Small workshops load machines, test parts and pack in short runs. They change jobs too often for a fenced robot. They need a seven-axis collaborative robot arm with a two-finger gripper, standing on a bench beside people. The operator teaches it by leading it by hand, and it must notice when it bumps into someone. If power fails it must hold its pose and its workpiece, and a person must be able to free each joint.

It works indoors in dry rooms, two shifts a day. The bench has four M8 threads on a rectangle of 150 × 145 mm. A separate control box supplies 48 V, a CAN FD line, two stop channels, and 24 V with RS-485 for the gripper.

| Target | Value |
|---|---|
| Yearly volume | 3,000 |
| Load on the tool flange, at any reach | 3 kg, of which 2.1 kg is workpiece |
| Reach from the base's axis, gripper pointing down at the bench | at least 700 mm |
| Repeatability | 0.1 mm |
| Speed of each joint | at least 120 deg/s |
| Push at the tool that it must notice | 15 N |
| Sinking at the gripper when power fails | at most 40 mm |
| Mass with gripper | at most 22 kg |
| Width of part gripped | up to 75 mm |
| Grip force | at least 150 N |
| Gripper life | 2 million grips |
| Supply | 300 W lasting, 600 W for a second |
| Protection | IP40 |
| Stop | two independent channels |
| Tool interface | ISO 9409-1-50-4-M6 |
| Cost to build | at most €12,000 |

# The design

**What the reach and the load ask of the joints**

With the gripper pointing down at the bench, J6 stands 286 mm above it. I put the shoulder at 333 mm. At the required 700 mm, J6 is then 614 mm from J2. The links from J2 to J4 and from J4 to J6 measure 327 and 393 mm, so the elbow is still bent by 63 degrees there, well clear of a locked, straight arm.

Both links meet J4 with an offset of 82.5 mm. Folded, their axes lie up to 165 mm apart, and limbs 110 mm across pass each other. Without the offset they would collide.

Fully stretched, the flange is 858 mm from J2. The load asks 3 × 9.81 × 0.858 = 25 N m there, and I estimate 74 N m with the arm's own weight. At J6 the workpiece asks 2.1 × 9.81 × 0.28 = 5.8 N m. Gripper and wrist add about 3.

**Two drive sizes for seven joints**

A planetary gear with one arc minute of play would let the flange move 0.25 mm, against the 0.1 allowed. Strain wave gears have practically no play, so every joint gets one.

- J1 to J4: size 20, 120:1. The 68 mm motor gives 0.72 N m; through the gear that is 64 N m lasting, and the controller allows 87 at peak. A standard set bears about 49 N m on average, so I order the high-torque set, which bears 64.
- J5 to J7: size 14, 100:1, with a 50 mm motor: 10 N m lasting and 12 at peak, against 9 asked.

Both motors turn at 3,000 rpm for 150 and 180 deg/s. J2 at its peak delivers 87 × 2.62 = 228 W, so several joints can't all peak at once within 600 W. The control box plans the moves for that.

A crossed roller bearing, 60 × 76 × 8 or 45 × 56 × 5, carries the tilting moment in each joint.

**Feeling a push of 15 N**

Motor current would be the cheapest sensor. But of 0.72 × 120 = 86 N m the gear passes on 64, so 22 are lost in it. A push of 15 N at 700 mm makes only 10.5 N m and would drown in that.

So the torque leaves the gear through a hollow 42CrMo4 shaft with strain gauges on its waist. The bearing keeps bending out of it. On the large drives the waist is 19 mm outside and 16.5 inside: 87 N m gives 149 MPa of shear, a clear signal. Quenched and tempered, the steel yields in shear at about 375; fatigue at the waist's chamfered ends has still to be worked out.

**Holding without power**

A disc brake on each motor would need its own length on a hollow shaft, seven times. Instead a sprung pin drops between the eight teeth of a sintered wheel, and a solenoid beside the shaft lifts it. With four teeth the pads could sink 26 mm before the pins catch; eight halve that. Stopping a running motor dead would overload the gear, so the wheel slips on a friction band: at 0.85 × 120 = 102 N m on the large joints and 15 on the small ones, above their peaks. A 3 mm rod through a port in the shell lifts the pin by hand. If power fails, the control box holds 48 V up until the motors have stopped a moving arm, and only then do the pins drop.

**Wires through the middle**

Outside cables would snag on people and limit the turn. Each drive is hollow: an aluminium tube, 13.5 mm inside on the large drives and 10.3 on the small ones, turns with the output and keeps the wires off the motor shaft. A ten-wire harness runs from joint board to joint board. Each pole has two AWG20 wires for its 6 A. The wires are gripped at the tube's output end and twist along it by up to 166 degrees each way.

The gripper has two cables of its own, strapped outside the arm in loops. That leaves the bore to the arm's harness, at the price of loops that can catch and limit the turn. To spare people that, 24 V and RS-485 must join the inner harness; its room in the small tubes has to be worked out.

**Shells that close round a finished drive**

Closed tubular links would have to be wired blind through their ends. I split most links lengthwise: a drive is built and tested aside, laid in one half shell and plugged in, and the other half closes over it.

In PC-ABS, a plain tube 110 mm across with 3.5 mm walls and 700 mm long would droop 0.9 mm under 3 kg; in aluminium it droops 0.03. At 3,000 arms a year, die casting in A380 beats milling from solid. It asks for even walls, here 3.5 mm, 2 degrees of draft, and milled seats.

The cost aim decides the split into castings. Links 1 and 2 share both shoulder halves, and links 3 and 4 both elbow pieces: 13 castings come from nine dies. J5 therefore has the small drive in large rims, so that it fits the shared elbow.

Split seats are clamped on the rims by cross screws. Closed seats are shrunk on with 0.04 to 0.08 mm of grip. Warmed by 80 degrees, a 100 mm seat grows 0.18 mm and slips over. Steel blocks in the rims' grooves key each drive to its link.

**A gripper that doesn't jam or let go**

Sliding jaws come first to mind. With the work 70 mm out from a plain guide 25 mm long, a jaw jams at a friction of 25 / (2 × 70) = 0.18, which dry metal reaches. Ball guides would cure that but need covers against swarf. I take a linkage: its tips stay parallel, and they curl round a part that touches the inner links first.

One worm drives a bronze sector on each finger. Its motor gives 1 N m at peak; times 48, at 50 % efficiency, that is 24 N m, or 12 a finger. The pads' lever is 44 to 57 mm, so they press with 210 to 274 N. A tooth takes 12 / 0.024 = 500 N, and 500 / (8.8 × 0.40) = 142 MPa. Drawn CuSn8 yields at 280 or more; the tooth's fatigue over two million grips remains to be summed.

The finger links are milled from 6061. Their dry pivots run in polymer sleeves on hardened 4 mm pins, as bare aluminium would wear over two million grips.

**Other pieces and their processes**

Drive housings are turned from 6061, because their fits must be concentric. Covers are moulded in PC-ABS with 2.2 mm walls, insert blocks sintered, and the bottom plate laser-cut. Gears, bearings, motors, seals, solenoids, sockets and screws are bought.

**Stopping on two channels**

Both channels run up the arm to every joint board. When either falls, the motors brake the joints; half a second later that channel alone cuts the supply of gate drivers and brake coils. The gripper's drive is cut at once.

**Building and reaching it again**

Assembly runs from the base outward: half shell, drive, harness, second half. Elbow and wrist are built aside, as their closed seats must be warmed. Caps, keypad, handle and flange follow, then the gripper. Split links open with their screws. A drive in a closed seat must be warmed out again.

**Check against the brief**

Four changes aren't in the model that follows, and each holds up its release: J2's larger drive with its band, hard stops in the joints, the brake on the gripper's motor, and the gripper's leads inside the arm.

- Volume: processes chosen for 3,000 a year.
- Two shifts a day: the life of gears, bearings and twisting wires must be calculated from the duty, then tested.
- Load: missed as a lasting pose at full stretch, where J2 needs 74 N m, or about 77 with the workpiece out at the pads, and has 64. The peak of 87 leaves only 10 for speeding up there. J2 needs a size 25 gear and, with a fifth to spare for the estimated weight, a motor of 0.72 × 1.2 × 77 / 64 = 1.04 N m lasting, in larger shoulder castings.
- Reach: met. Stretched, it is 806 mm.
- Repeatability: to be tested.
- Speed: met, 150 deg/s at the slowest joints; J2's larger drive must still reach 120.
- Push of 15 N: to be tested. A push straight along a stretched arm turns no joint and won't be felt, so the controller keeps the elbow or the wrist bent. The test must show how far. With the gripper pointing down, even a push toward J2 passes J6 at 0.2 m and turns it with 15 × 0.2 = 3 N m, so the reach needn't shrink.
- Sinking: missed by the sum, to be tested once changed. The pins catch within 0.38 degrees on J2 and J4 and 0.45 on J6, about 13 mm at the pads from standstill. The friction bands then slip as they stop the fall, which adds to it, and more so from a moving arm, which the motors therefore stop first. A band may slip a tenth early, at 92 N m: J2's 6.5 mm alone then grow to 6.5 × 92 / (92 − 77) = 40, less the gear's losses, and J4 and J6 add theirs. J2's larger drive needs a stronger band, to be worked out against its gear's momentary limit. Between two of the eight teeth the pin has 15 degrees to drop in, which at 3,000 rpm pass in 15 / 18,000 s = 0.8 ms. If a fuse, a wire or the box's hold-up fails in motion, the pin may skip teeth and the joint run on; that is to be tested too.
- Mass: to be weighed. The estimate is 18.9 kg before the changes, which may add 3.1.
- Part width: met, 85 mm.
- Grip force: to be tested. The motor's brief peak gives 210 N at the least, but its lasting 0.42 N m only 88, so the worm and its brake must hold the grip. A hand between the pads would feel up to 274 N, where ISO/TS 15066 allows 140, so a gentler way of closing has to be found before release.
- Gripper life: to be tested.
- Leading by hand: provided by the torque sensors and the handle's enabling and guide switches, to be tested.
- Freeing each joint: provided by seven ports, to be tried. The arm can fall once a pin is lifted, so it must be propped first.
- Holding the work without power: missed by the sum. The worm locks only above a friction of 0.071, and it runs at about 0.07. To keep the grip, its motor needs a spring-applied brake of 24 / 48 = 0.5 N m at the worm, and the worm must turn by hand to free trapped fingers. Only 3 mm are free behind the motor, so the coupling must grow longer and J6's load be summed anew.
- Supply: met only while the control box limits the moves.
- IP40: to be tested; link seams are 0.6 mm and the elbow vents 0.9.
- Two-channel stop: provided, to be tested.
- Bench and tool interfaces: met, with four 9 mm holes on 150 × 145 mm, and four M6 threads on a 50 mm circle round a 31.5 mm bore.
- Cost: not costed, which must be done before release. Shared castings, two drive sizes and one joint board serve it, but J2's larger drive adds a third size.

Still open: the joints have no hard stops, only the controller's limits. One that is freed by hand can turn past them and tear its wires, so each joint needs a stop. The split seats leave part of the bending to screw friction, whose hold at peak load must be worked out.

Other trade-offs: the pads move 14 mm along the tool's axis as they close, which the controller follows. The fingers have no position sensor, so after each power-up they have to find a stop by opening, which releases any part they hold. So that none falls on anyone, they seek the stop only at the next ordered opening.

design.py (build123d, millimetres) builds the pieces and their assembly, and ends with product, the parts list, where each made piece names the folder of its shop programs. Part 1 of 4:

FILE: design.py
"""Seven-axis collaborative arm with torque-sensing joints and a two-finger linkage gripper."""
import math
from bisect import bisect
from functools import cache
from itertools import accumulate
from types import SimpleNamespace as Sizes

from build123d import *


# ---------------------------------------------------------------- axes
SHOULDER_HEIGHT, UPPER_ARM, ELBOW_OFFSET, FOREARM, WRIST_OFFSET, FLANGE_REACH = 333, 316, 82.5, 384, 88, 107
POSE = (-89, 22.5, 81.5, -118.5, -26, 127.5, -17)
LIMITS = ((-166, 166), (-101, 101), (-166, 166), (-176, -4), (-166, 166), (-1, 215), (-166, 166))      # kept by the controller, without hard stops
BASE_HEADING = -90
CHAIN = (((0, 0, SHOULDER_HEIGHT), 0), ((0, 0, 0), -90), ((0, -UPPER_ARM, 0), 90), ((ELBOW_OFFSET, 0, 0), 90),
         ((-ELBOW_OFFSET, FOREARM, 0), -90), ((0, 0, 0), 90), ((WRIST_OFFSET, 0, 0), 90))
LINK = list(accumulate((Pos(*step) * Rot(twist, 0, 0) * Rot(0, 0, angle) for (step, twist), angle in zip(CHAIN, POSE)),
                       lambda a, b: a * b, initial=Rot(0, 0, BASE_HEADING)))

# ---------------------------------------------------------------- links
ARM_R, WRIST_R, GRIP_R = 55, 44, 46
BASE_FLARE, LIGHT_X = 0.09, 12
SHOULDER_LEG = 192                        # J2 to the seams of J1 and J3
ELBOW_LEG = UPPER_ARM - SHOULDER_LEG      # J4 to the seams of J3 and J5
FOREARM_LEG = FOREARM - ELBOW_LEG         # J6 to the seam of J5
BASE_HEIGHT = SHOULDER_HEIGHT - SHOULDER_LEG
J6_SEAM, J7_SEAM = 15, 52
SEAM = 0.3                                # half the gap between two links
ELBOW_DECK, WRIST_DECK = 58, 62           # where the cap and the keypad sit on their castings
WALL, COVER_WALL = 3.5, 2.2
DRAFT = 2
SLOPE = math.tan(math.radians(DRAFT))
SHUT_OFF = math.tan(math.radians(3.2))    # the lean of a face on which core and cavity shut
KEYPAD_INSIDE_R, LIGHT_INSIDE_R = 1.2, 1  # half the wall, where two walls of these mouldings meet


# ---------------------------------------------------------------- sculpted skins
# A form gives a point's distance from a link's skin: round limbs and flats, blended into each other.
# Every link lies with its parting plane on z = 0.
def limb(p, a, ra, b, rb):
    """A taper from a ball of radius ra at a to one of radius rb at b."""
    length = math.dist(a, b)
    along = sum((v - u) * (w - u) for v, u, w in zip(p, a, b)) / length
    out = math.sqrt(max(math.dist(p, a) ** 2 - along ** 2, 0))
    t = min(max(along + out * math.tan(math.asin((rb - ra) / length)), 0), length)
    return math.hypot(along - t, out) - ra - (rb - ra) * t / length


def flat(u, v, at, angle):
    """A flat through at, facing angle degrees from u toward v."""
    return (u - at[0]) * math.cos(math.radians(angle)) + (v - at[1]) * math.sin(math.radians(angle))


def blend(a, b, width):
    """Both bodies, with a fillet between them."""
    return min(a, b) - max(1 - abs(a - b) / width, 0) ** 3 * width / 6


def trim(a, b, width):
    """What both bodies share, with a rounded edge."""
    return -blend(-a, -b, width)


def shoulder_form(x, y, z):
    roll = trim(math.hypot(x, z) - ARM_R, flat(x, y, (0, -80), 120), 32)
    pitch = limb((x, y, z), (-40, 0, 0), ARM_R, (79, 0, 0), ARM_R)
    neck = limb((x, y, z), (9, -130, 0), 35, (63, -16, 0), 43)
    return trim(blend(blend(roll, neck, 26), pitch, 20), flat(x, y, (130, 22), 24), 24)


def elbow_dome(x, y, z):
    dome = trim(math.hypot(x - ELBOW_OFFSET, z) - ARM_R, flat(x, y, (ELBOW_OFFSET, -28.5), 78) + z / 45, 44)
    return trim(trim(dome, flat(x, y, (41, -41), 135), 24), -y - ELBOW_LEG - 32, 20)


def elbow_form(x, y, z):
    r = math.hypot(x, y)
    pitch = trim(trim(r - ARM_R + z / 60, flat(r, z, (43, 100), 27), 16), z - 111, 14)
    neck = limb((x, y, max(z - 34 + 0.22 * (x - y), 0)), (62, -64, 0), 33, (10, -10, 0), 46) + z / 40
    return blend(blend(elbow_dome(x, y, z), neck, 14), pitch, 10)


def forearm_form(x, y, z):
    bulb = trim(math.hypot(x, z) - ARM_R, flat(x, y, (0, -170), 117) + z / 60, 44)
    arm = trim(limb((x, y, z), (52, -177, 0), 37, (83, -15, 0), 43), flat(x, y, (75.5, -100), 170) + z / 22, 14)
    root = limb((x, y, z), (16, -218, 0), 35, (52, -172, 0), 31)
    barrel = trim(math.hypot(y, z) - blend(WRIST_R, WRIST_R - 0.06 * (x - 80), 1), flat(x, y, (126, 0), -7), 22)
    return trim(blend(blend(blend(bulb, root, 24), arm, 22), barrel, 14), flat(x, y, (116, 40), 42), 18)


def wrist_form(x, y, z):
    u, rise = x - WRIST_OFFSET, max(z / WRIST_DECK, 0) ** 2
    full = 2 + 1.5 * rise
    grip = (abs(u) ** full + abs(y) ** full) ** (1 / full) - GRIP_R + math.hypot(z, 1) / 40 + 10 * rise
    grip = trim(grip, abs(z - 10) - 76, 20)
    barrel = trim(math.hypot(x, z) - WRIST_R, abs(y + 12) - 44.3 + math.hypot(z, 1) / 28, 22)
    bridge = limb((x, y, z), (6, -10, 0), 37, (WRIST_OFFSET - 6, -3, 0), 36)
    return blend(blend(barrel, bridge, 12), grip, 12)


def wrist_lower_form(x, y, z):
    return wrist_form(x, y, -z)


def base_form(x, y, z):
    cone = math.hypot(x, y) - ARM_R - (BASE_HEIGHT - z) * BASE_FLARE
    tail = math.hypot(x - min(max(x, -98), 0), y) - 54 + 0.12 * z
    tail = trim(trim(tail, flat(x, z, (-100, 71), 120), 36), z - 97, 10)
    rib = trim(math.hypot(x - LIGHT_X, abs(y) - 57 + 0.04 * z) - 15, z - 94, 16)
    return blend(blend(cone, tail, 14), rib, 12)


def stations(rows):
    """Section planes on a smooth run through rows: left x, y, right x, y, forward tilt, sections up to the next row."""
    rates = [[(v - u) / a[5] for u, v in zip(a[:5], b)] for a, b in zip(rows, rows[1:])]
    slopes = [rates[0], *([2 * p * q / (p + q) if p * q > 0 else 0 for p, q in zip(a, b)] for a, b in zip(rates, rates[1:])), rates[-1]]
    spots = [[(1 + 2 * t) * (1 - t) ** 2 * u + t * (1 - t) ** 2 * a[5] * p + t * t * (3 - 2 * t) * v + t * t * (t - 1) * a[5] * q
              for u, v, p, q in zip(a, b, ps, qs)]
             for a, b, ps, qs in zip(rows, rows[1:], slopes, slopes[1:]) for t in (k / a[5] for k in range(a[5]))]
    return [Plane(Pos((xa + xb) / 2, (ya + yb) / 2, -7) * Rot(0, 0, math.degrees(math.atan2(yb - ya, xb - xa))) * Rot(90 - tilt, 0, 0) * Pos(0, 4, 0))
            for xa, ya, xb, yb, tilt in (*spots, rows[-1][:5])]


def section(form, plane, depth, count, closed=False):
    """The arch, or the closed outline, in which a plane cuts the skin at a depth under it."""
    origin, across, up = tuple(plane.origin), tuple(plane.x_dir), tuple(plane.y_dir)

    def point(angle):
        way = [a * math.cos(angle) + b * math.sin(angle) for a, b in zip(across, up)]
        gap = lambda t: form(origin[0] + t * way[0], origin[1] + t * way[1], origin[2] + t * way[2]) + depth
        near, inside, far = 0, min(gap(0), -1), 8
        while (outside := gap(far)) < -1e-3:
            near, inside, far = far, outside, far + max(-outside, 1)
        for _ in range(2):
            far -= outside * (far - near) / (outside - inside)
            outside = gap(far)
        return tuple(o + far * w for o, w in zip(origin, way))

    step = (2 if closed else 1) * math.pi / (2 * count)
    fine = [point(k * step) for k in range(2 * count + 1)]
    run = [0, *accumulate(map(math.dist, fine, fine[1:]))]
    spots = [(bisect(run, s) - 1, s) for s in (run[-1] * k / count for k in range(count))]
    points = [point(step * (i + (s - run[i]) / (run[i + 1] - run[i]))) for i, s in spots]
    if closed:
        return Wire([Edge.make_spline(points, periodic=True, parameters=list(range(count + 1)))])
    return Wire([Edge.make_spline([*points, fine[-1]], parameters=list(range(count + 1))), Edge.make_line(fine[-1], fine[0])])


@cache
def skin(form, rows, depth=0):
    """One half of a link, lofted through its arches; it reaches a little past the parting plane and the seams."""
    return Solid.make_loft([section(form, plane, depth, 26 if form is forearm_form else 18) for plane in stations(rows)])


SHOULDER_RUN = ((-55, -198, 55, -198, 0, 7), (-55, -136, 57, -140, 0, 7), (-34, -100, 78, -98, 0, 7), (-6, -78, 108, -56, 0, 7),
                (1, -66, 134, -2, 0, 7), (0, -60, 96, 52, 0, 5), (-2, -57, 48, 55, 0, 5), (-5, -55, -5, 55, 0, 0))
ELBOW_RUN = ((27, -130, 138, -130, 0, 4), (27, -104, 138, -84, 0, 6), (25, -80, 114, -36, 0, 6), (6, -60, 68, -12, -4, 6),
             (-22, -50, 50, 22, -12, 4), (-37, -41, 41, 37, -4, 3), (-39, -39, 39, 39, 16, 6), (-39, -39, 39, 39, 42, 6), (-39, -39, 39, 39, 90, 0))
DOME_RUN = ((27, -130, 138, -130, 0, 14), (30, -86, 138, -80, 4, 10), (31, -80, 138, -72, 30, 18), (31, -80, 138, -72, 90, 0))
FOREARM_RUN = ((-55, -266, 55, -266, 0, 4), (-55, -228, 60, -232, 0, 6), (-14, -178, 82, -204, 0, 7), (40, -146, 94, -174, 0, 6), (66, -128, 102, -138, 0, 6),
               (82, -68, 116, -66, 0, 8), (81, -50, 127, -20, 0, 6), (72, -45, 116, 36, 0, 5), (54, -44, 70, 44, 0, 5), (9, -44, 9, 44, 0, 0))
WRIST_RUN = ((0, 32, 0, -56, -90, 8), (2, 32, 2, -56, -4, 5), (36, 30, 36, -52, 2, 4), (54, 32, 54, -42, -8, 5),
             (76, 44, 76, -44, -17, 5), (87, 46, 87, -46, 0, 6), (88, 46, 88, -46, 32, 8), (88, 46, 88, -46, 90, 0))


# ---------------------------------------------------------------- features that many pieces share
PITCH = {2: 0.4, 2.5: 0.45, 3: 0.5, 4: 0.7, 5: 0.8, 6: 1, 8: 1.25}
CLEAR = {2: 2.4, 2.5: 2.9, 3: 3.4, 4: 4.5, 5: 5.5, 6: 6.6, 8: 9}
CAP_HEAD = {2: (3.8, 1.5), 2.5: (4.5, 2), 3: (5.5, 2.5), 4: (7, 3), 5: (8.5, 4), 6: (10, 5), 8: (13, 6)}    # ISO 4762: head, key
BUTTON_HEAD = {3: (5.7, 1.65, 2), 4: (7.6, 2.2, 2.5)}                                                     # ISO 7380: head, height, key
UP, DOWN = (0, 0, 1), (0, 0, -1)
LEAD_IN, PILOT_PLAY, TIGHT, SNUG = 0.4, 0.02, 0.02, 0.005      # chamfer; on the radius, play of a spigot (H7/g6) and grip of a press fit and of a bearing's seat
SHRINK = 0.03      # a side: the grip of a closed seat, which is warmed to 100 C to take its drive
SEAT_PLAY, SEAT_NIP, BEDDING, SQUEEZE = 0.05, 0.04, 0.1, 0.12      # a side: play of a running or bonded fit, nip of a split seat, epoxy round a block, squeeze of rubber


def circle(count, r, z, start=0):
    return [Vector(r, 0, z).rotate(Axis.Z, start + 360 * k / count) for k in range(count)]


def holes(points, d, depth, along=DOWN, kind="drill", blind=False, pitch=None, clear=0, tip=140):
    """Holes of one size. kind: drill, ream, tap, flat (a counterbore) or scallop; clear: how far ahead of the mouth the tool cuts too."""
    pitch = (pitch or PITCH[d]) if kind == "tap" else 0
    return [Sizes(at=Vector(p), along=Vector(along).normalized(), d=d, depth=depth, kind=kind, blind=blind, pitch=pitch, clear=clear, tip=tip) for p in points]


def rod(at, along, r, length, r_end=None):
    plane = Plane(at, z_dir=along)
    return Solid.make_cylinder(r, length, plane) if r_end is None else Solid.make_cone(r, r_end, length, plane)


def slab(x0, x1, y0, y1, z0, z1):
    return Solid.make_box(x1 - x0, y1 - y0, z1 - z0, Plane((x0, y0, z0)))


def drill(pattern):
    """Cuts holes into the piece that is being built; a blind thread is drilled three pitches deeper."""
    for kind in dict.fromkeys((h.d, h.kind) for h in pattern):
        tools = []
        for h in (h for h in pattern if (h.d, h.kind) == kind):
            r, core, floor = h.d / 2, (h.d - h.pitch) / 2, h.depth + 3 * h.pitch
            end = [(core, h.depth), (core, floor)] * bool(h.pitch) + [(0, floor + core / math.tan(math.radians(h.tip / 2)))] if h.blind else [(0, h.depth)]
            outline = Wire.make_polygon([(u, 0, v) for u, v in [(0, -h.clear), (r, -h.clear), (r, h.depth), *end]])
            tools.append(Plane(h.at, z_dir=h.along) * Solid.revolve(Face(outline), 360, Axis.Z))
        add(tools, mode=Mode.SUBTRACT)


def eased(*corners):
    """A half section from its corners (r, z); a third figure chamfers the corner."""
    out = []
    for before, (r, z, *edge), after in zip(corners[-1:] + corners[:-1], corners, corners[1:] + corners[:1]):
        toward = [(r + (p[0] - r) * edge[0] / math.dist(p[:2], (r, z)), z + (p[1] - z) * edge[0] / math.dist(p[:2], (r, z))) for p in (before, after) if edge]
        out += [p for p in toward or [(r, z)] if not out or math.dist(p, out[-1]) > 1e-6]
    return out


def half_section(profile):
    with BuildSketch(Plane.XZ) as sketch:
        Polygon(*profile, align=None)
    return sketch.sketch


def turned(profile, pattern=()):
    with BuildPart() as piece:
        revolve(half_section(profile), Axis.Z)
        drill(pattern)
    return piece.part


def ring_profile(r0, r1, z0, z1, *edge):
    return eased((r0, z0, *edge), (r1, z0, *edge), (r1, z1, *edge), (r0, z1, *edge))


def ring(r0, r1, z0, z1, *edge):
    return turned(ring_profile(r0, r1, z0, z1, *edge))


def pad(plane, length, width, corner, height, flare):
    """A rounded block that stands on a plane and grows by flare a side on its way up."""
    with BuildPart() as block:
        more = max(flare, 0)
        with BuildSketch(-plane.offset(height) if more else plane):
            RectangleRounded(length + 2 * more, width + 2 * more, corner + more)
        extrude(amount=height, taper=math.degrees(math.atan2(abs(flare), height)))
    return block.part.solid()


def cap_screw(d, length):
    head, key = CAP_HEAD[d]
    with BuildPart() as screw:
        revolve(half_section(eased((0, -length), (d / 2, -length, 0.12 * d), (d / 2, 0), (head / 2, 0), (head / 2, d, 0.1 * d), (0, d))), Axis.Z)
        with BuildSketch(Plane.XY.offset(d)):
            RegularPolygon(key / 2, 6, major_radius=False)
        extrude(amount=-0.55 * d, mode=Mode.SUBTRACT)
    return screw.part


def button_screw(d, length):
    head, high, key = BUTTON_HEAD[d]
    with BuildPart() as screw:
        revolve(half_section(eased((0, -length), (d / 2, -length, 0.12 * d), (d / 2, 0), (head / 2, 0), (head / 2, high, 0.8 * high), (0, high))), Axis.Z)
        with BuildSketch(Plane.XY.offset(high)):
            RegularPolygon(key / 2, 6, major_radius=False)
        extrude(amount=-0.65 * high, mode=Mode.SUBTRACT)
    return screw.part


def set_screw(d, length):
    with BuildPart() as screw:
        revolve(half_section(eased((0, -length), (d / 2, -length, 0.12 * d), (d / 2, 0), (0, 0))), Axis.Z)
        with BuildSketch():
            RegularPolygon(d / 4, 6, major_radius=False)
        extrude(amount=-d / 2, mode=Mode.SUBTRACT)
    return screw.part


def dowel(d, length):
    return turned(eased((0, 0), (d / 2, 0, 0.1 * d), (d / 2, length, 0.1 * d), (0, length)))


def spacer(d, length, stud=4):
    """A hexagon spacer with a stud below and a tapped hole above."""
    with BuildPart() as post:
        with BuildSketch():
            RegularPolygon(0.9 * d, 6, major_radius=False)
        extrude(amount=length)
        add(rod((0, 0, 0), DOWN, d / 2, stud))
        drill(holes([(0, 0, length)], d, 8))
    return post.part


# ---------------------------------------------------------------- drive cartridges
# z = 0 is the seam between two links; the motor lies toward +z and the output toward -z. Sizes across are radii.
# The sizes inside the rims are those of the bought gear sets, bearings and motors
LARGE = Sizes(name="Large", rim=50, groove_r=44, groove_at=17, groove_w=7, rim_w=14, key_w=12, block_screw=(4, 8),
              ratio=120, spline_r=35, spline_z=0.5, spline_w=7.5, spline_circle=31, spline_bolts=12, spline_screw=(3, 12),
              gear_top=10, hub_z=-1, cup_r=25.7, cup_z=-20, cup_floor=2.5, cup_boss=18.5, cup_circle=14.5,
              main=(30, 38, 8), main_at=17, shoulder_r=32.5, waist_r=39.5, waist_z=-3, thread_r=29, nose_z=-28, seal=(22.5, 26),
              ring_z=-10, ring_t=4.5, ring_r=46, ring_circle=41, ring_screw=(2.5, 20),
              cone_z=-65, flange_t=5, end_circle=17.5, bolt=(4, 10), gauge_r=9.5, tube=15.875 / 2, land=7.75,
              face_z=24, pilot_r=38, pilot_z=16, foot_r=44.5, foot_t=3, foot_circle=41, foot_screw=(3, 8),
              stator_r=34, rotor_r=18, stack_z=27, stack=16, winding=5, grommet=6, case_r=37, flare_r=39, case_top=54, cover_screw=(2.5, 8),
              bearing="6804", journal=10, race=11.9, seat=16, bearing_w=7, front_z=13, shaft_bore=8.5, rated=64, peak=87, speed=150)
SMALL = Sizes(name="Small", rim=39, groove_r=34, groove_at=13, groove_w=5.5, rim_w=11, key_w=10, block_screw=(3, 6),
              ratio=100, spline_r=25, spline_z=0, spline_w=6, spline_circle=22, spline_bolts=6, spline_screw=(3, 10),
              gear_top=8, hub_z=1, cup_r=18.2, cup_z=-14, cup_floor=2, cup_boss=12.5, cup_circle=10,
              main=(22.5, 28, 5), main_at=13, shoulder_r=24.5, waist_r=28, waist_z=-2, thread_r=21.5, nose_z=-21, seal=(15, 18.5),
              ring_z=-7.5, ring_t=3.5, ring_r=33.5, ring_circle=30.5, ring_screw=(2, 16),
              cone_z=-36, flange_t=4, end_circle=11.6, bolt=(2, 8), gauge_r=7.5, tube=12.7 / 2, land=6.15,
              face_z=18.5, pilot_r=27.5, pilot_z=13.5, foot_r=33.5, foot_t=2.5, foot_circle=30.75, foot_screw=(2.5, 8),
              stator_r=25, rotor_r=13.5, stack_z=21.5, stack=10, winding=3.5, grommet=5, case_r=27, flare_r=29.2, case_top=40.5, cover_screw=(2, 8),
              bearing="6803", journal=8.5, race=9.95, seat=13, bearing_w=5, front_z=11, shaft_bore=7, rated=10, peak=12, speed=180)
# J5 has the small drive in the large links' rims.
WIDE = Sizes(**vars(SMALL) | {k: vars(LARGE)[k] for k in ("rim", "groove_r", "groove_at", "groove_w", "rim_w", "key_w", "block_screw")} | dict(name="Wide", ring_screw=(2, 20)))
BOLTS, NUT_PITCH, SEAL_W, TUBE_WALL, LEAD_HOLE, LEAD_SEAL_L = 12, 0.75, 4, 1.2, 2.4, 10
TUBE_LIP, FLANGE_DOWEL = 1, (4, 13.5, 195)      # the output shaft's lip under the sensor tube; the large shaft's dowel: size, radius, angle
HUB_GRIP, PRELOAD_GAP = 0.012, 2      # the wave generator on its ground seat, a side; the wave washer as fitted
BLOCK_ARC, BLOCK_SCREWS, BLOCK_WALL, NOTCH_CORNER = 84, (-35, 35), 2.5, 3
NOSE_R, NOSE_OUT, NOSE_PLAY = 3, 2, 0.04      # the round nose of a block's key, which lies in a flute of the link's seat
V_RING_H, V_RING_WALL = 4.5, 3                # V-rings V-16A and V-13A as fitted
SNAP_T, SNAP_GROOVE, SNAP_DEPTH, WHEEL_FLOAT = 1.2, 1.3, 0.4, 0.1      # the snap ring over the brake wheel, its groove, the wheel's end play
COVER_T, COVER_PILOT, POST_R, POST_H, POST_SCREW = 3.5, 1, 23, 15, (2.5, 20)
BRAKE_AT, BRAKE_TIP, BRAKE_ROOT, BRAKE_T, BRAKE_DROP, BRAKE_STROKE = (0, 23.2), 24.3, 20, 2, 2.2, 2.5
LEAD_TURN, BUSH_L, BUNDLE_R = 108, 8, 2.5
BOARD_R, BOARD_BORE, BOARD_T, BOARD_NOTCH = 37, 9, 1.6, (-14.5, 7, 16)
LINK_PLUG, TUBE_PLUG, MOTOR_PLUG, BRAKE_PLUG, GAUGE_PLUG = (17, -15), (26, 3.5), (-22, -2.5), (11.5, 21), (29, 10.5)
KEYPAD_PLUG, HANDLE_PLUG, TOOL_PLUG = (6, -30), (-6.5, -30), (27, -14)
# Each encoder ring has two tracks of 32 and 31 pole pairs, which give the angle within a turn. The poles are 1.5 wide,
# so their field falls to an eighth in each millimetre, and 0.4 % of a chip's signal comes from the ring beyond the board.
MAGNET_R, MAGNET_GAP, ENCODER_R = 17, 1.3, 13.5      # ring, its face over the board, the middle of the chip
# The output's ring tells which turn the motor is on, and the motor's ring gives the fine angle. Each slides on a land, is set 0.4 from its chip
# with a feeler gauge, and is locked by two set screws; with these undone, the whole drive comes apart.
MAGNET_HUB, MAGNET_SCREW_Z, MAGNET_TRAVEL, MAGNET_TURN = (3, 5), 3.4, 0.8, 150      # the hub's wall and height; room to set it, each way
TUBE_TOP, GUIDE_FOOT, GUIDE_H, GUIDE_T, MOUTH_R = 10.2, 7.2, 13, 2.5, 1.7
GUIDE_PLAY, PEG_R, PEG_D = 0.025, 19, 1.6      # the bored guide on the tube, a side; its pegs in the board


def rim_span(d):
    return d.groove_at - d.rim_w / 2, d.groove_at + d.rim_w / 2


def main_span(d):
    return -d.main_at - d.main[2] / 2, -d.main_at + d.main[2] / 2


def board_z(d):
    return d.case_top + COVER_T + POST_H


def rear_z(d):
    return d.case_top + 1


def motor_turn(d):
    """J5's plugs stand where the forearm's bulb is high."""
    return 90 * (d is WIDE)


def grooved_rim(d, at):
    """The two rims and the groove between them, from below to above."""
    return ((d.rim, at - d.rim_w / 2, 0.8), (d.rim, at - d.groove_w / 2, LEAD_IN), (d.groove_r, at - d.groove_w / 2),
            (d.groove_r, at + d.groove_w / 2), (d.rim, at + d.groove_w / 2, LEAD_IN), (d.rim, at + d.rim_w / 2, 0.8))


def notch_turns(d):
    """The large gear housing has places for four insert blocks, as the base needs them."""
    return (0, 90, 180, 270) if d is LARGE else (0, 180)


def key_half(d):
    """Half the length of an insert block's key."""
    return d.rim_w / 2 - 0.5


def notches(d, at, turns=(0, 180)):
    notch = pad(Plane((d.groove_r + 10.5, 0, at - d.rim_w / 2 - 0.2)), 20, d.key_w, NOTCH_CORNER, d.rim_w + 0.4, 0)
    return [Rot(0, 0, turn) * notch for turn in turns]


def gear_housing_profile(d):
    (low, top), (under, over) = rim_span(d), main_span(d)
    bore, lip, seal_z = d.cup_r + 1.3, d.seal[0] + 1.5, d.nose_z + SEAL_W
    recess = ((d.foot_r + 0.5, top, LEAD_IN), (d.foot_r + 0.5, d.face_z)) if top > d.face_z else ()
    return eased((d.seal[1], d.nose_z, LEAD_IN), (d.thread_r, d.nose_z, 0.6), (d.thread_r, under - 1.3), (d.thread_r - 0.7, under - 1.3), (d.thread_r - 0.7, under + 0.2),
                 (d.main[0], under + 0.2, LEAD_IN), (d.main[0], over), (d.shoulder_r, over), (d.shoulder_r, d.waist_z - d.waist_r + d.shoulder_r), (d.waist_r, d.waist_z),
                 (d.waist_r, low - 4.5), (d.waist_r + 4.5, low), *grooved_rim(d, d.groove_at), *recess, (d.pilot_r, d.face_z, LEAD_IN), (d.pilot_r, d.pilot_z),
                 (d.spline_r + 0.02, d.pilot_z, LEAD_IN), (d.spline_r + 0.02, d.spline_z), (bore, d.spline_z), (bore, d.cup_z + 1),
                 (lip, d.cup_z), (lip, seal_z), (d.seal[1], seal_z))


def spline_circle(d, z):
    """The circular spline is bolted as its catalogue asks"""
    return circle(d.spline_bolts, d.spline_circle, z)


def gear_housing_holes(d):
    return (holes(circle(4, d.foot_circle, d.face_z, 45), d.foot_screw[0], 6.3, kind="tap", blind=True)
            + holes(spline_circle(d, d.spline_z), d.spline_screw[0], d.spline_screw[1] - d.spline_w + 0.8, kind="tap", blind=True))


def gear_housing(d):
    with BuildPart() as housing:
        revolve(half_section(gear_housing_profile(d)), Axis.Z)
        add(notches(d, d.groove_at, notch_turns(d)), mode=Mode.SUBTRACT)
        drill(gear_housing_holes(d))
    return housing.part


def output_housing_profile(d):
    (low, top), under = rim_span(d), main_span(d)[0]
    wall, room, floor, face = d.ring_circle - d.ring_screw[0] - 0.3, d.shoulder_r + 1.5, d.cone_z + d.flange_t, d.ring_z - 0.2
    rim = grooved_rim(d, -d.groove_at)
    crown = (rim[-1], (d.ring_r, -low), (d.ring_r, face)) if face > -low else ((d.rim, face, 0.8),)
    return eased((d.tube + 0.75, d.cone_z, 0.8), (d.seal[0] + 2.5, d.cone_z, 0.8), (d.seal[0] + 2.5, floor), (wall, min(d.nose_z - 2.5, -top - 1)), (wall, -top), *rim[:-1], *crown,
                 (d.main[1], face, LEAD_IN), (d.main[1], under), (room, under), (room, d.nose_z - 1), (d.seal[0] + SEAT_PLAY, floor + 3), (d.seal[0] + SEAT_PLAY, floor), (d.tube + 0.75, floor, 0.3))


def gauge_hole(d, z, along):
    return holes(circle(1, d.gauge_r + 1.8, z, 15), LEAD_HOLE, d.flange_t, along)


def output_housing_holes(d):
    top = rim_span(d)[1]
    return (holes(circle(BOLTS, d.ring_circle, -top, 15), CLEAR[d.ring_screw[0]], top + d.ring_z, UP)
            + holes(circle(BOLTS, d.end_circle, d.cone_z), CLEAR[d.bolt[0]], d.flange_t, UP) + gauge_hole(d, d.cone_z, UP) + flange_dowel_hole(d, d.cone_z))


def flange_dowel_hole(d, z, tight=0):
    """A dowel keeps the large drives' outer flange, which lies beyond both encoders, from creeping round under its screws."""
    size, r, turn = FLANGE_DOWEL
    return holes(circle(1, r, z, turn), size - tight, d.flange_t, UP, "ream") * (d is LARGE)


def output_housing(d):
    with BuildPart() as housing:
        revolve(half_section(output_housing_profile(d)), Axis.Z)
        add(notches(d, -d.groove_at), mode=Mode.SUBTRACT)
        drill(output_housing_holes(d))
    return housing.part


def clamp_ring_profile(d):
    bore, over, top = d.shoulder_r + 1.8, main_span(d)[1], d.ring_z + d.ring_t
    mouth = d.ring_circle - d.ring_screw[0] / 2 - 1.3
    return eased((bore, over), (d.main[1] - 0.05, over, 0.3), (d.main[1] - 0.05, d.ring_z), (d.ring_r, d.ring_z), (d.ring_r, top, LEAD_IN), (mouth, top), (bore, top - mouth + bore))


def clamp_ring_holes(d):
    return holes(circle(BOLTS, d.ring_circle, d.ring_z, 15), d.ring_screw[0], d.ring_t, UP, "tap")


def clamp_ring(d):
    return turned(clamp_ring_profile(d), clamp_ring_holes(d))


def ring_nut_profile(d):
    return ring_profile(d.thread_r, d.shoulder_r + 0.3, d.nose_z, main_span(d)[0], 0.3)


NUT_SLOT = (4, 1.5)      # for the pin spanner: width, depth


def ring_nut(d):
    with BuildPart() as nut:
        revolve(half_section(ring_nut_profile(d)), Axis.Z)
        with BuildSketch(Plane.XY.offset(d.nose_z)):
            Rectangle(2 * d.rim, NUT_SLOT[0])
        extrude(amount=NUT_SLOT[1], mode=Mode.SUBTRACT)
    return nut.part


def output_shaft_profile(d):
    """The sensor tube is pressed into the outer flange, down to a lip."""
    floor, end, pilot = d.cone_z + d.flange_t, d.seal[0] - 1.2, d.tube + 0.75 - PILOT_PLAY
    stop, lip = tube_span(d)[0], d.tube - TUBE_WALL + 0.1
    return eased((lip, stop - TUBE_LIP, 0.3), (pilot, stop - TUBE_LIP, 0.2), (pilot, floor), (end, floor, 0.3), (end, floor + d.flange_t), (d.gauge_r, floor + d.flange_t, 0.5),
                 (d.gauge_r, d.cup_z - d.flange_t, 0.5), (d.cup_boss, d.cup_z - d.flange_t), (d.cup_boss, d.cup_z, 0.3), (d.gauge_r + 0.5 - PILOT_PLAY, d.cup_z),
                 (d.gauge_r + 0.5 - PILOT_PLAY, d.cup_z + 1.5, 0.3), (d.tube + 0.3, d.cup_z + 1.5), (d.tube + 0.3, floor + d.flange_t + 1), (d.land, floor + d.flange_t),
                 (d.land, stop), (lip, stop))


def output_shaft_holes(d):
    floor = d.cone_z + d.flange_t
    return (holes(circle(BOLTS, d.cup_circle, d.cup_z), d.bolt[0], d.flange_t, DOWN, "tap")
            + holes(circle(BOLTS, d.end_circle, floor), d.bolt[0], d.flange_t, UP, "tap") + gauge_hole(d, floor, UP) + flange_dowel_hole(d, floor, TIGHT))


def output_shaft(d):
    return turned(output_shaft_profile(d), output_shaft_holes(d))


def cup_ring_top(d):
    return d.cup_z + d.bolt[1] - d.flange_t


def cup_ring_profile(d):
    floor, top = d.cup_z + d.cup_floor, cup_ring_top(d)
    return eased((d.tube + 0.3, floor), (d.cup_boss, floor, 0.5), (d.cup_boss, top), (d.tube + 1.5, top), (d.tube + 1.5, d.hub_z - V_RING_H), (d.tube + 0.3, d.hub_z - V_RING_H, 0.3))


def cup_ring_holes(d):
    return holes(circle(BOLTS, d.cup_circle, d.cup_z + d.cup_floor), CLEAR[d.bolt[0]], cup_ring_top(d) - d.cup_z - d.cup_floor, UP)


def cup_ring(d):
    return turned(cup_ring_profile(d), cup_ring_holes(d))


def seal_sleeve_profile(d, stock=0):
    floor, top, r = d.cone_z + d.flange_t, d.nose_z + SEAL_W + 1, d.seal[0] + stock
    return eased((d.seal[0] - 1, floor), (r, floor, LEAD_IN), (r, top, LEAD_IN), (d.seal[0] - 1, top))


def seal_sleeve(d):
    return turned(seal_sleeve_profile(d))


def tube_span(d):
    return d.cone_z + 0.5 + TUBE_LIP, board_z(d) + BOARD_T + TUBE_TOP


def tube_lands(d):
    """Radius, length and chamfer of the tube's turned ends: the foot, and the head, which carries the encoder ring and runs in the guide."""
    return (d.land + TIGHT, 2 * d.flange_t, LEAD_IN), (d.land, TUBE_TOP - MAGNET_GAP + MAGNET_TRAVEL, 0.2)


def sensor_tube_profile(d):
    (low, top), bore, (foot, head) = tube_span(d), d.tube - TUBE_WALL, tube_lands(d)
    return eased((bore, low), (foot[0], low, foot[2]), (foot[0], low + foot[1]), (d.tube, low + foot[1]),
                 (d.tube, top - head[1]), (head[0], top - head[1]), (head[0], top, head[2]), (bore, top))


def sensor_tube(d):
    return turned(sensor_tube_profile(d))


def motor_housing_profile(d):
    foot, floor, pilot = d.face_z + d.foot_t, d.front_z + d.bearing_w + 0.5, d.pilot_r - PILOT_PLAY
    return eased((d.spline_r - 0.3, d.front_z - 1.5, LEAD_IN), (d.spline_r - 0.3, d.pilot_z + 0.3), (pilot, d.pilot_z + 0.3, LEAD_IN), (pilot, d.face_z),
                 (d.foot_r, d.face_z), (d.foot_r, foot), (d.case_r, foot), (d.case_r, d.case_top - 11), (d.flare_r, d.case_top - 8), (d.flare_r, d.case_top),
                 (d.stator_r + 0.02, d.case_top, 0.3), (d.stator_r + 0.02, d.stack_z), (d.stator_r - 0.8, d.stack_z), (d.stator_r - 0.8, floor), (d.seat - SNUG, floor, LEAD_IN), (d.seat - SNUG, d.front_z),
                 (d.seat - 1.3, d.front_z), (d.seat - 1.3, d.front_z - 1.5))


def cover_circle(d, z):
    return circle(4, (d.stator_r + d.flare_r) / 2, z, 60)


def scallops(d, z, depth):
    """Room for the heads of the foot screws, and for their driver."""
    return holes(circle(4, d.foot_circle, z, 45), CAP_HEAD[d.foot_screw[0]][0] + 2.5, depth, kind="scallop")


def motor_housing_holes(d):
    pin_room = holes([(*BRAKE_AT, d.case_top)], 2 * PIN_R + 1.5, 5, kind="scallop") * (d is SMALL)
    return (scallops(d, d.case_top, 11) + pin_room + holes(circle(4, d.foot_circle, d.face_z + d.foot_t, 45), CLEAR[d.foot_screw[0]], d.foot_t)
            + holes(cover_circle(d, d.case_top), d.cover_screw[0], 5.3, kind="tap", blind=True))


def lead_z(d):
    return d.stack_z + d.stack + d.winding / 2


def motor_lead_hole(d):
    return holes(circle(1, d.flare_r, lead_z(d), LEAD_TURN), d.grommet, d.flare_r - d.stator_r + 1, Vector(-1, 0).rotate(Axis.Z, LEAD_TURN))


def motor_housing(d):
    return turned(motor_housing_profile(d), motor_housing_holes(d) + motor_lead_hole(d))


def motor_cover_profile(d):
    """The rear bearing slides in its seat (G7), so that the wave spring preloads both bearings.
    It holds the shaft on the front bearing's shoulder against the gear's thrust: 87 N at the large drive's peak, 17 N at the small one's."""
    low, top, seat = d.case_top - COVER_PILOT, d.case_top + COVER_T, rear_z(d) + d.bearing_w + PRELOAD_GAP
    return eased((d.seat + 2 * SNUG, low, LEAD_IN), (d.stator_r, low, 0.3), (d.stator_r, d.case_top), (d.flare_r, d.case_top), (d.flare_r, top), (d.seat + 1.5, top),
                 (d.seat + 1.5, top + 8, LEAD_IN), (d.seat - 1.8, top + 8), (d.seat - 1.8, seat), (d.seat + 2 * SNUG, seat))


def motor_cover_holes(d):
    top, thick = d.case_top + COVER_T, COVER_T + COVER_PILOT
    return (scallops(d, top + 0.3, COVER_T + 0.6) + holes(cover_circle(d, top), d.cover_screw[0] + 0.2, COVER_T) + holes(circle(3, POST_R, top, 30), POST_SCREW[0], thick, kind="tap")
            + holes([(*BRAKE_AT, top)], SOLENOID_THREAD[0], thick, kind="tap", pitch=SOLENOID_THREAD[1]))


def motor_cover(d):
    return turned(motor_cover_profile(d), motor_cover_holes(d))


def motor_shaft_profile(d, stock=0):
    end, seat, front, top = d.journal - 0.25, d.journal + 1, d.front_z + d.bearing_w, board_z(d) - MAGNET_GAP
    nose, journal, groove = end + HUB_GRIP + stock, d.journal + SNUG + stock, d.case_top - BRAKE_DROP
    land = top - MAGNET_HUB[1] - MAGNET_TRAVEL
    return eased((d.shaft_bore, d.hub_z), (nose, d.hub_z, 0.3 + stock), (nose, d.gear_top - 0.5), (journal, d.gear_top - 0.2), (journal, front), (seat + 0.4, front),
                 (seat + 0.4, d.stack_z), (seat, d.stack_z), (seat, groove), (seat - SNAP_DEPTH, groove), (seat - SNAP_DEPTH, groove + SNAP_GROOVE), (seat, groove + SNAP_GROOVE),
                 (seat, rear_z(d), 0.3), (journal, rear_z(d)), (journal, land - 0.3), (end, land), (end, top, 0.3), (d.shaft_bore, top))


def motor_shaft(d):
    return turned(motor_shaft_profile(d))


def brake_outline():
    with BuildSketch() as star:
        Circle(BRAKE_ROOT)
        with PolarLocations(BRAKE_TIP - 4, 8, 22.5):
            RectangleRounded(8, 7, 1)
        fillet([v for v in star.vertices() if abs(math.hypot(v.X, v.Y) - BRAKE_ROOT) < 0.01], 1)
    return star.sketch


def brake_hub(d):
    """Bore, outside and length of the brake wheel's hub, which is shut in between the rotor and a snap ring."""
    return d.journal + 1.5, d.journal + 4, d.case_top - BRAKE_DROP - d.stack_z - d.stack - WHEEL_FLOAT


def brake_wheel(d):
    bore, outside, length = brake_hub(d)
    with BuildPart() as wheel:
        extrude(brake_outline(), -BRAKE_T)
        add(rod((0, 0, 0), DOWN, outside, length))
        drill(holes([(0, 0, 0)], 2 * bore, length))
    return wheel.part


def block_outline(d, key=False):
    with BuildSketch() as outline:
        Circle(d.rim)
        Circle(d.groove_r + BEDDING, mode=Mode.SUBTRACT)
        reach = 2 * d.rim * math.tan(math.radians(BLOCK_ARC / 2))
        Polygon((0, 0), (2 * d.rim, -reach), (2 * d.rim, reach), align=None, mode=Mode.INTERSECT)
        if key:
            with Locations((d.groove_r + 1.5, 0)):
                RectangleRounded(d.rim, d.key_w - 2 * BEDDING, 2, align=(Align.MIN, Align.CENTER), mode=Mode.INTERSECT)
        with Locations((d.rim + NOSE_OUT - NOSE_R, 0)):
            Circle(NOSE_R)
    return outline.sketch


def insert_block_holes(d):
    ways = [Vector(1, 0, 0).rotate(Axis.Z, a) for a in BLOCK_SCREWS]
    return [h for way in ways for h in holes([way * d.rim], d.block_screw[0], d.rim - d.groove_r, -way, "tap")]


def insert_block(d):
    with BuildPart() as block:
        extrude(block_outline(d), d.groove_w / 2 - BEDDING, both=True)
        extrude(block_outline(d, key=True), key_half(d), both=True)
        drill(insert_block_holes(d))
    return block.part


def guide_throat(d):
    return d.tube - TUBE_WALL - 0.5


def guide_pegs(z):
    return circle(3, PEG_R, z, 30)[:2]


def tube_guide(d, stock=0):
    """The plain bearing of the sensor tube, bored after moulding. It is pegged to the board, so the tube centres both before the screws are tightened.
    Its rounded lip reaches over the tube's turning end, and keeps the wires off it."""
    land, throat, lip = d.land + GUIDE_PLAY, guide_throat(d), TUBE_TOP + MAGNET_TRAVEL
    with BuildPart() as guide:
        with BuildSketch(Plane.XY.offset(GUIDE_H)):
            Circle(d.tube + 4)
            with PolarLocations(POST_R / 2, 3, 30):
                SlotCenterToCenter(POST_R, 6.4)
        extrude(amount=-GUIDE_T)
        add([rod(p, UP, 2.7, GUIDE_H - GUIDE_T, 2.9) for p in circle(3, POST_R, 0, 30)])
        add([pad(Plane(p + p.normalized(), x_dir=p, z_dir=UP), 4.2, 2, 0.6, GUIDE_H - GUIDE_T, 0.15) for p in guide_pegs(0)])
        add([rod(p, DOWN, PEG_D / 2, BOARD_T - 0.2, PEG_D / 2 - 0.05) for p in guide_pegs(0)])
        add([rod(p, UP, CLEAR[2.5] / 2 + 0.15, GUIDE_H, CLEAR[2.5] / 2) for p in circle(3, POST_R, 0, 30)], mode=Mode.SUBTRACT)
        add(rod((0, 0, GUIDE_FOOT), UP, d.tube + 1.9, GUIDE_H - GUIDE_T - GUIDE_FOOT, d.tube + 2))
        revolve(half_section([(0, GUIDE_FOOT), (land + 0.3, GUIDE_FOOT), (land - stock, GUIDE_FOOT + 0.3 + stock), (land - 1.3 * stock, lip), (throat, lip), (throat, GUIDE_H), (0, GUIDE_H)]),
                Axis.Z, mode=Mode.SUBTRACT)
        fillet([edge for edge in guide.edges().filter_by(GeomType.CIRCLE).group_by(Axis.Z)[-1] if abs(edge.radius - throat) < 0.01], MOUTH_R)
    return guide.part


def make_joint_board():
    left, right, foot = BOARD_NOTCH
    with BuildPart() as board:
        with BuildSketch():
            Circle(BOARD_R)
            Circle(BOARD_BORE, mode=Mode.SUBTRACT)
            with Locations((left, foot)):
                RectangleRounded(right - left, BOARD_R, 2, align=Align.MIN, mode=Mode.SUBTRACT)
        extrude(amount=BOARD_T)
        drill(holes(circle(3, POST_R, BOARD_T, 30), CLEAR[2.5], BOARD_T) + holes(guide_pegs(BOARD_T), PEG_D, BOARD_T))
    return board.part


# Bought parts of a drive, without their teeth, balls and rollers
def circular_spline(d):
    top = d.spline_z + d.spline_w
    return turned(ring_profile(d.cup_r + 0.6, d.spline_r, d.spline_z, top, 0.3), holes(spline_circle(d, top), 3.5, d.spline_w))


def flexspline(d):
    floor, r = d.cup_z + d.cup_floor, d.cup_r
    return turned([(d.gauge_r + 0.5, d.cup_z + 0.3), (d.gauge_r + 0.8, d.cup_z), (d.cup_boss, d.cup_z), (d.cup_boss, floor - 0.5), (r, floor - 0.5), (r, d.hub_z - 1), (r + 0.5, d.hub_z - 1), (r + 0.5, d.gear_top),
                   (r - 0.5, d.gear_top), (r - 0.5, floor), (d.gauge_r + 0.5, floor)], holes(circle(BOLTS, d.cup_circle, floor), CLEAR[d.bolt[0]], d.cup_floor))


def wave_generator(d):
    return ring(d.journal - 0.25, d.cup_r - 0.55, d.hub_z, d.gear_top - 0.5)


def main_inner(d):
    return ring(d.main[0], (d.main[0] + d.main[1]) / 2 - 0.02, *main_span(d), 0.3)


def main_outer(d):
    return ring((d.main[0] + d.main[1]) / 2 + 0.02, d.main[1], *main_span(d), 0.3)


def bearing_ring(d, seat, race):
    w = d.bearing_w
    return turned(eased((seat, 0, 0.3), (race, 0, 0.3), (race, w / 2 - 1), (race + 1, w / 2), (race, w / 2 + 1), (race, w, 0.3), (seat, w, 0.3)))


def bearing_inner(d):
    return bearing_ring(d, d.journal, d.race)


def bearing_outer(d):
    return bearing_ring(d, d.seat, d.race + 0.05)


def wave_washer(d):
    return ring(d.seat - 1.8, d.seat - 0.3, 0, PRELOAD_GAP)      # the room that its waves fill as fitted


def shaft_seal(d):
    """Drawn free: the lip reaches into the sleeve, and the rim into its seat."""
    lip, seat, z = d.seal[0] - 2 * SQUEEZE, d.seal[1] + SQUEEZE, d.nose_z
    return turned([(lip + 0.8, z), (seat, z), (seat, z + SEAL_W), (seat - 1, z + SEAL_W), (seat - 1, z + 1), (lip + 1.5, z + 1), (lip + 1, z + 3.4), (lip, z + 3.4), (lip, z + 2.6)])


def v_ring(d):
    """Grips the sensor tube; its lip, drawn free, runs on the wave generator's hub and keeps the grease out of the hollow motor shaft."""
    bore, foot, lip = d.tube - SQUEEZE, d.hub_z - V_RING_H, d.tube + V_RING_WALL
    return turned([(bore, foot), (lip - 1, foot), (lip - 0.5, foot + 2.6), (bore + 0.9, foot + 2.6), (lip, d.hub_z - 0.4), (lip, d.hub_z + SQUEEZE), (lip - 0.7, d.hub_z + SQUEEZE), (bore, foot + 3.2)])


def snap_ring(d):
    with BuildPart() as snap:
        revolve(half_section(ring_profile(d.journal + 1 - SNAP_DEPTH, d.journal + 2.5, 0, SNAP_T)), Axis.Z, 340)
    return snap.part


def stator(d):
    bore, top, coil = d.rotor_r + 0.5, d.stack_z + d.stack, d.stator_r - 1.3
    return turned(eased((bore, d.stack_z - d.winding, 1), (coil, d.stack_z - d.winding, 1), (coil, d.stack_z), (d.stator_r, d.stack_z, 0.3), (d.stator_r, top), (coil, top),
                        (coil, top + d.winding, 0.5), (bore, top + d.winding, 1)))


def rotor(d):
    return ring(d.journal + 1.02, d.rotor_r, d.stack_z, d.stack_z + d.stack, 0.15)


def friction_band(d):
    """The large brakes slip at 92 to 112 N m on the joint: over its peak of 87, and under the gear's momentary 191 when the arm drives it back.
    The small ones slip at 13.5 to 16.5 N m."""
    bore, _, length = brake_hub(d)
    return ring(d.journal + 1 - TIGHT / 2, bore + TIGHT / 2, 2 * WHEEL_FLOAT - length, 0)      # the room that its waves fill as fitted


def ring_bores(d):
    """Of the motor's encoder ring and of the output's."""
    return d.journal - 0.25 + 2 * SNUG, d.land + 2 * SNUG


def magnet_ring_holes(bore):
    return [h for out in circle(4, 1, 0)[:2] for h in holes([out * (bore + MAGNET_HUB[0]) + (0, 0, MAGNET_SCREW_Z)], 2, MAGNET_HUB[0] + 0.2, -out, "tap")]


def magnet_ring(bore):
    """A magnet ring on its hub; its face lies on z = 0."""
    hub, height = bore + MAGNET_HUB[0], MAGNET_HUB[1]
    return turned([(bore, 0), (MAGNET_R, 0), (MAGNET_R, 2), (hub, 2), (hub, height), (bore, height)], magnet_ring_holes(bore))


def cable_bush(d):
    """Grips the wires in the output end of the sensor tube, so that they twist along its whole length."""
    return ring(BUNDLE_R, d.tube - TUBE_WALL + 5 * SQUEEZE, tube_span(d)[0], tube_span(d)[0] + BUSH_L, 1)

def grommet(d):
    """Its outer end lies on z = 0."""
    return ring(d.grommet / 2 - 0.8, d.grommet / 2 + SQUEEZE, d.stator_r + 0.1 - d.flare_r, 0, 0.3)


def make_gauge_lead_seal():
    """Lines the hole through both output flanges, and keeps the gear's grease in."""
    return ring(0.7, LEAD_HOLE / 2 + SQUEEZE, 0, LEAD_SEAL_L)


def gauge_span(d):
    return d.cone_z + 2 * d.flange_t + 4, d.cup_z - d.flange_t - 1


def torque_gauge(d):
    with BuildPart() as gauge:
        revolve(half_section(ring_profile(d.gauge_r + 0.02, d.gauge_r + 2.6, *gauge_span(d))), Axis.Z, 60)
    return gauge.part


SOLENOID_R, SOLENOID_H, SOLENOID_THREAD, PIN_R, STEM_R, COLLAR = 5.5, 20, (8, 0.75), 2.5, 1.25, (3, 6, 14)      # the plunger's collar: radius, from, to
KEY_D = 3      # the unlocking key is a plain rod: it slides over the solenoid's top, under the pin's conical head, and holds the pin lifted


def make_brake_solenoid():
    nose, thread_r, (r, low, top) = -COVER_T + 0.2, SOLENOID_THREAD[0] / 2, COLLAR
    bore, neck, room = PIN_R + 0.04, STEM_R + 0.04, r + 0.1
    return turned([(bore, nose), (thread_r, nose), (thread_r, 0), (SOLENOID_R, 0), (SOLENOID_R, SOLENOID_H), (neck, SOLENOID_H), (neck, top), (room, top),
                   (room, low - BRAKE_STROKE), (bore, low - BRAKE_STROKE)])


def make_brake_pin():
    tip, head, (r, low, top) = -COVER_T - BRAKE_DROP + 0.6, SOLENOID_H + KEY_D, COLLAR
    return turned(eased((0, tip), (PIN_R, tip, 0.2), (PIN_R, low), (r, low), (r, top), (STEM_R, top), (STEM_R, head),
                        (STEM_R + KEY_D, head + KEY_D), (STEM_R + KEY_D, head + KEY_D + 0.5), (0, head + KEY_D + 0.5)))


# ---------------------------------------------------------------- die-cast link shells
TIE, TIE_FLOOR, TIE_WELL, TIE_BOSS = (4, 14), 6, 4, (6.4, 3.9)      # cross screws: size, floor under the head, well, boss round well and thread
ELBOW_MOUTH, FOREARM_MOUTH, WRIST_MOUTH, FOREARM_WINDOW = 46, 34.5, 28, -143
EAR_SPAN = (-81, -7)                                                # degrees about J4 that the other elbow link never sweeps
NECK_TURN, BROW_R, BROW_HALF, BROW_ROOT, BROW_H = -45, 62, 32, 36, 8      # the elbow cap's brow over the neck, which carries the vents
ELBOW_WINDOW = (57.5, 24.5, 30)                                     # under the brow: radius, half width, floor
GRIP_RECESS = Plane(Pos(WRIST_OFFSET, 0, 48) * Rot(0, 0, 30) * Pos(45, 0, 0) * Rot(0, -90, 0))      # a blind recess under the keypad
NECK_PAD = (52, 12, 14, 25)                                         # in the shoulder's neck: from J2, length, width, underside
WRIST_CHEEK = WRIST_R + 1                                           # the wrist's face beside the forearm's barrel


def seat(origin, inward, blocks, d, neck=(0, 0), turns=(0, 180)):
    """Where a cartridge sits in a link: z runs from the seam into the link, x through the insert blocks.
    A lying seat is split, and clamps the rims; a closed one is shrunk onto them. So the rims bear the bending moment without play, and the screws only secure them."""
    lying = inward[2] == 0
    return Sizes(plane=Plane(origin, x_dir=blocks, z_dir=inward), d=d, lying=lying, neck=Vector(neck), turns=turns, bore=d.rim - (SEAT_NIP if lying else SHRINK))


BASE_SEAT = seat((0, 0, BASE_HEIGHT), DOWN, (0, 1, 0), LARGE, turns=notch_turns(LARGE))
SHOULDER_ROLL = seat((0, -SHOULDER_LEG, 0), (0, 1, 0), (1, 0, 0), LARGE)
SHOULDER_PITCH = seat((0, 0, 0), (1, 0, 0), (0, 1, 0), LARGE, (0, -7))
ELBOW_ROLL = seat((ELBOW_OFFSET, -ELBOW_LEG, 0), (0, 1, 0), (1, 0, 0), LARGE)
ELBOW_PITCH = seat((0, 0, 0), UP, Vector(1, 0, 0).rotate(Axis.Z, 45), LARGE)
FOREARM_ROLL = seat((0, -FOREARM_LEG, 0), (0, 1, 0), (1, 0, 0), WIDE)
FOREARM_PITCH = seat((J6_SEAM, 0, 0), (1, 0, 0), (0, 1, 0), SMALL)
WRIST_PITCH = seat((0, J6_SEAM, 0), (0, -1, 0), UP, SMALL, (12, 0))
WRIST_ROLL = seat((WRIST_OFFSET, 0, -J7_SEAM), UP, (1, 0, 0), SMALL)
RING_SEAT = seat((0, 0, J7_SEAM), UP, (0, 1, 0), SMALL)

PORT_D, PORT_L = 4.5, 2.4


def key_port(s, reach, slant=0):
    """The unlocking port of a drive, in line with its brake pin's head; z points out of the link."""
    head = Rot(0, 0, motor_turn(s.d)) * Pos(*BRAKE_AT, s.d.case_top + COVER_T + SOLENOID_H + KEY_D / 2)
    return Plane(s.plane.location * head * Rot(0, 0, slant) * Pos(0, reach, 0) * Rot(-90, 0, 0))


def port_hole(n):
    lead = 6 if n == 5 else 2      # J5's meets the skin aslant
    return holes([KEY_PORTS[n].offset(lead).origin], PORT_D, WALL + 2 * lead, -KEY_PORTS[n].z_dir)


KEY_PORTS = {1: key_port(BASE_SEAT, 38.7), 2: key_port(SHOULDER_PITCH, 31.5), 3: key_port(SHOULDER_ROLL, 31.4), 4: key_port(ELBOW_PITCH, 27.5),
             5: key_port(FOREARM_ROLL, 16.6, 25), 6: key_port(FOREARM_PITCH, 20.5), 7: key_port(WRIST_ROLL, 21.8)}

# Cross screws: x, y, the way to the nearest wall if there is one, the side of the head
SHOULDER_TIES = ((-46.5, -135, 180, 1), (46.5, -150, 0, -1), (53, 46.5, 90, -1), (84, 45, 85, 1), (118, 15, 20, -1), (73, -71, -30, -1), (4, -70, 160, 1))
ELBOW_TIES = ((20, -64, 235, -1), (62, -17, 35, -1), (34, -86, 180, -1), (131, -86, 0, 1), (112, -46, 55, -1))
FOREARM_TIES = ((-46, -220, 170, 1), (15, -169, 120, 1), (53, -220, -25, 1), (46, -37.5, -90, 1), (46, 37.5, 90, 1), (85, -107, 170, 1))
WRIST_TIES = ((-37, -17, 180, -1), (36, -38, -35, -1), (-12, -49, -90, -1), (36, -14, None, -1))


def block_screw_planes(s):
    """The faces under the heads of a seat's radial screws; the wrist's own barrel covers one place."""
    turns = [side + a for side in s.turns for a in BLOCK_SCREWS if s is not WRIST_ROLL or side + a < 180]
    return [Plane(s.plane.location * Rot(0, 0, a) * Pos(s.d.rim + BLOCK_WALL, 0, s.d.groove_at) * Rot(0, 90, 0)) for a in turns]


def block_screw_holes(s, side=0):
    d, planes = s.d.block_screw[0], [p for p in block_screw_planes(s) if p.origin.Z * side >= 0]
    return ([h for p in planes for h in holes([p.origin + p.z_dir * 3], BUTTON_HEAD[d][0] + 0.5, 3, -p.z_dir, "flat", clear=22)]
            + [h for p in planes for h in holes([p.origin], CLEAR[d], BLOCK_WALL + 0.5, -p.z_dir)])


def tie_holes(half):
    way = (0, 0, half.side)
    return (holes([(x, y, 0) for x, y, _, side in half.ties if side == half.side], CLEAR[TIE[0]], TIE_FLOOR, way)
            + holes([(x, y, 0) for x, y, _, side in half.ties if side != half.side], TIE[0], TIE[1] - TIE_FLOOR + 1.5, way, "tap", blind=True))


def drafted(x, y, turn, length, width, corner, z=-9, height=130):
    return pad(Plane(Pos(x, y, z) * Rot(0, 0, turn)), length, width, corner, height, height * SLOPE / 2)


def tie_boss(x, y, turn, r):
    if turn is None:
        return rod((x, y, -9), UP, r, 100, r + 50 * SLOPE)
    out = Vector(8, 0).rotate(Axis.Z, turn)
    return drafted(x + out.X, y + out.Y, turn, 16 + 2 * r, 2 * r, r - 0.5)


def seat_land(s):
    """The thicker wall in which a lying seat is milled; it ends where a neck opens beside the seat."""
    top, r = rim_span(s.d)[1], s.d.rim
    middle, way = s.plane.origin + s.plane.z_dir * (top / 2 - 5) - s.neck / 2, s.plane.z_dir
    block = drafted(middle.X, middle.Y, math.degrees(math.atan2(way.Y, way.X)), top + 18, 2 * r + 7 - s.neck.length, 1)
    return block - Pos(0, 0, -0.5) * (s.plane * turned([(0, -20), (r - 0.4, -20), (r - 0.4, top + 1), (r + 9, top + 9), (0, top + 9)]))


def flutes(s):
    """The noses of the insert blocks lie in these: they clock the drive in the link and carry its torque, and the flutes' floors stop it at its depth."""
    d = s.d
    mouths = [s.plane.from_local_coords(Vector(d.rim + NOSE_OUT - NOSE_R, 0, SEAM).rotate(Axis.Z, turn)) for turn in s.turns]
    return holes(mouths, 2 * (NOSE_R + NOSE_PLAY), d.groove_at + key_half(d) + NOSE_PLAY - SEAM, s.plane.z_dir, "scallop", clear=1)


def seat_room(s):
    """What the cutter takes from a seat: the bore, with a lead-in if it is closed, the flutes, and all that lies past the seam."""
    floor, mouth = rim_span(s.d)[1] + 3, [(s.bore, -1)] if s.lying else [(s.bore + LEAD_IN + SEAM + 1, -1), (s.bore, SEAM + LEAD_IN)]
    bore = [s.plane * turned([(0, -1), *mouth, (s.bore, floor), (0, floor)]), *(rod(h.at - h.along * h.clear, h.along, h.d / 2, h.depth + h.clear) for h in flutes(s))]
    if s is WRIST_PITCH:
        return [slab(-60, WRIST_CHEEK, J6_SEAM - SEAM, 60, -60, 60), *bore]
    return [s.plane * rod((0, 0, SEAM), DOWN, s.d.rim + 9, 12), *bore]


def flipped(shape, side):
    return shape if side > 0 else shape.mirror(Plane.XY)


def shell_half(form, run, side, seats, ties, ribs=tuple, mouths=tuple, trims=tuple, lugs=tuple, openings=()):
    """ribs stand in the room, mouths open it, trims cut the skin back and lugs add to it; all are drawn above the parting."""
    return Sizes(**locals())


def cast_bodies(half):
    """A half shell as its die sees it: the outer body, the room inside, and the pins that core the screw wells."""
    outer, room = skin(half.form, half.run), skin(half.form, half.run, WALL)
    for lug in half.lugs():
        outer = outer.fuse(lug)
    bosses = [tie_boss(x, y, turn, TIE_BOSS[side != half.side]) for x, y, turn, side in half.ties]
    for rib in (*(seat_land(s) for s in half.seats if s.lying), *half.ribs(), *bosses):
        room = Compound([solid for solid in room.cut(rib).solids() if solid.volume > 5000])
    for mouth in half.mouths():
        room = Compound(room.fuse(mouth).solids())
    for tool in half.trims():
        outer, room = outer.cut(tool), Compound(room.cut(tool).solids())
    pins = [rod((x, y, TIE_FLOOR), UP, TIE_WELL, 70, TIE_WELL + 70 * SLOPE * 0.7) for x, y, _, side in half.ties if side == half.side]
    return flipped(outer, half.side), flipped(room, half.side), [flipped(pin, half.side) for pin in pins]


def radial_holes(half):
    return [h for s in half.seats for h in block_screw_holes(s, half.side)] + list(half.openings)


def shell(half):
    outer, room, pins = cast_bodies(half)
    under = flipped(slab(-300, 300, -300, 300, -20, 0), half.side)
    with BuildPart() as piece:
        add(outer.cut(under))
        add(room, mode=Mode.SUBTRACT)
        for tool in (*pins, *(tool for s in half.seats for tool in seat_room(s))):
            add(tool, mode=Mode.SUBTRACT)
        drill(tie_holes(half) + radial_holes(half))
    return piece.part


def shoulder_ribs():
    """A pad in the neck, behind the counterbore of J2's radial screw."""
    reach, length, width, under = NECK_PAD
    return [pad(Plane((LARGE.groove_at, -reach, under)), width, length, 3, 20, 20 * SLOPE)]


def over_neck(r, half, z, height, flare, corner=4):
    """A block that reaches from J4's barrel out over the neck, to a radius r; it stands on z and grows by flare a side on its way up."""
    more = max(flare, 0)
    with BuildPart() as block:
        with BuildSketch(Plane.XY.offset(z + height * (flare > 0))) as outline:
            Circle(r + more)
            with Locations((BROW_ROOT - more, 0)):
                Rectangle(r, 2 * (half + more), align=(Align.MIN, Align.CENTER), mode=Mode.INTERSECT)
            fillet([v for v in outline.vertices() if abs(v.Y) > 1], corner + more)
        extrude(amount=math.copysign(height, -flare), taper=math.degrees(math.atan2(abs(flare), height)))
    return Rot(0, 0, NECK_TURN) * block.part.solid()
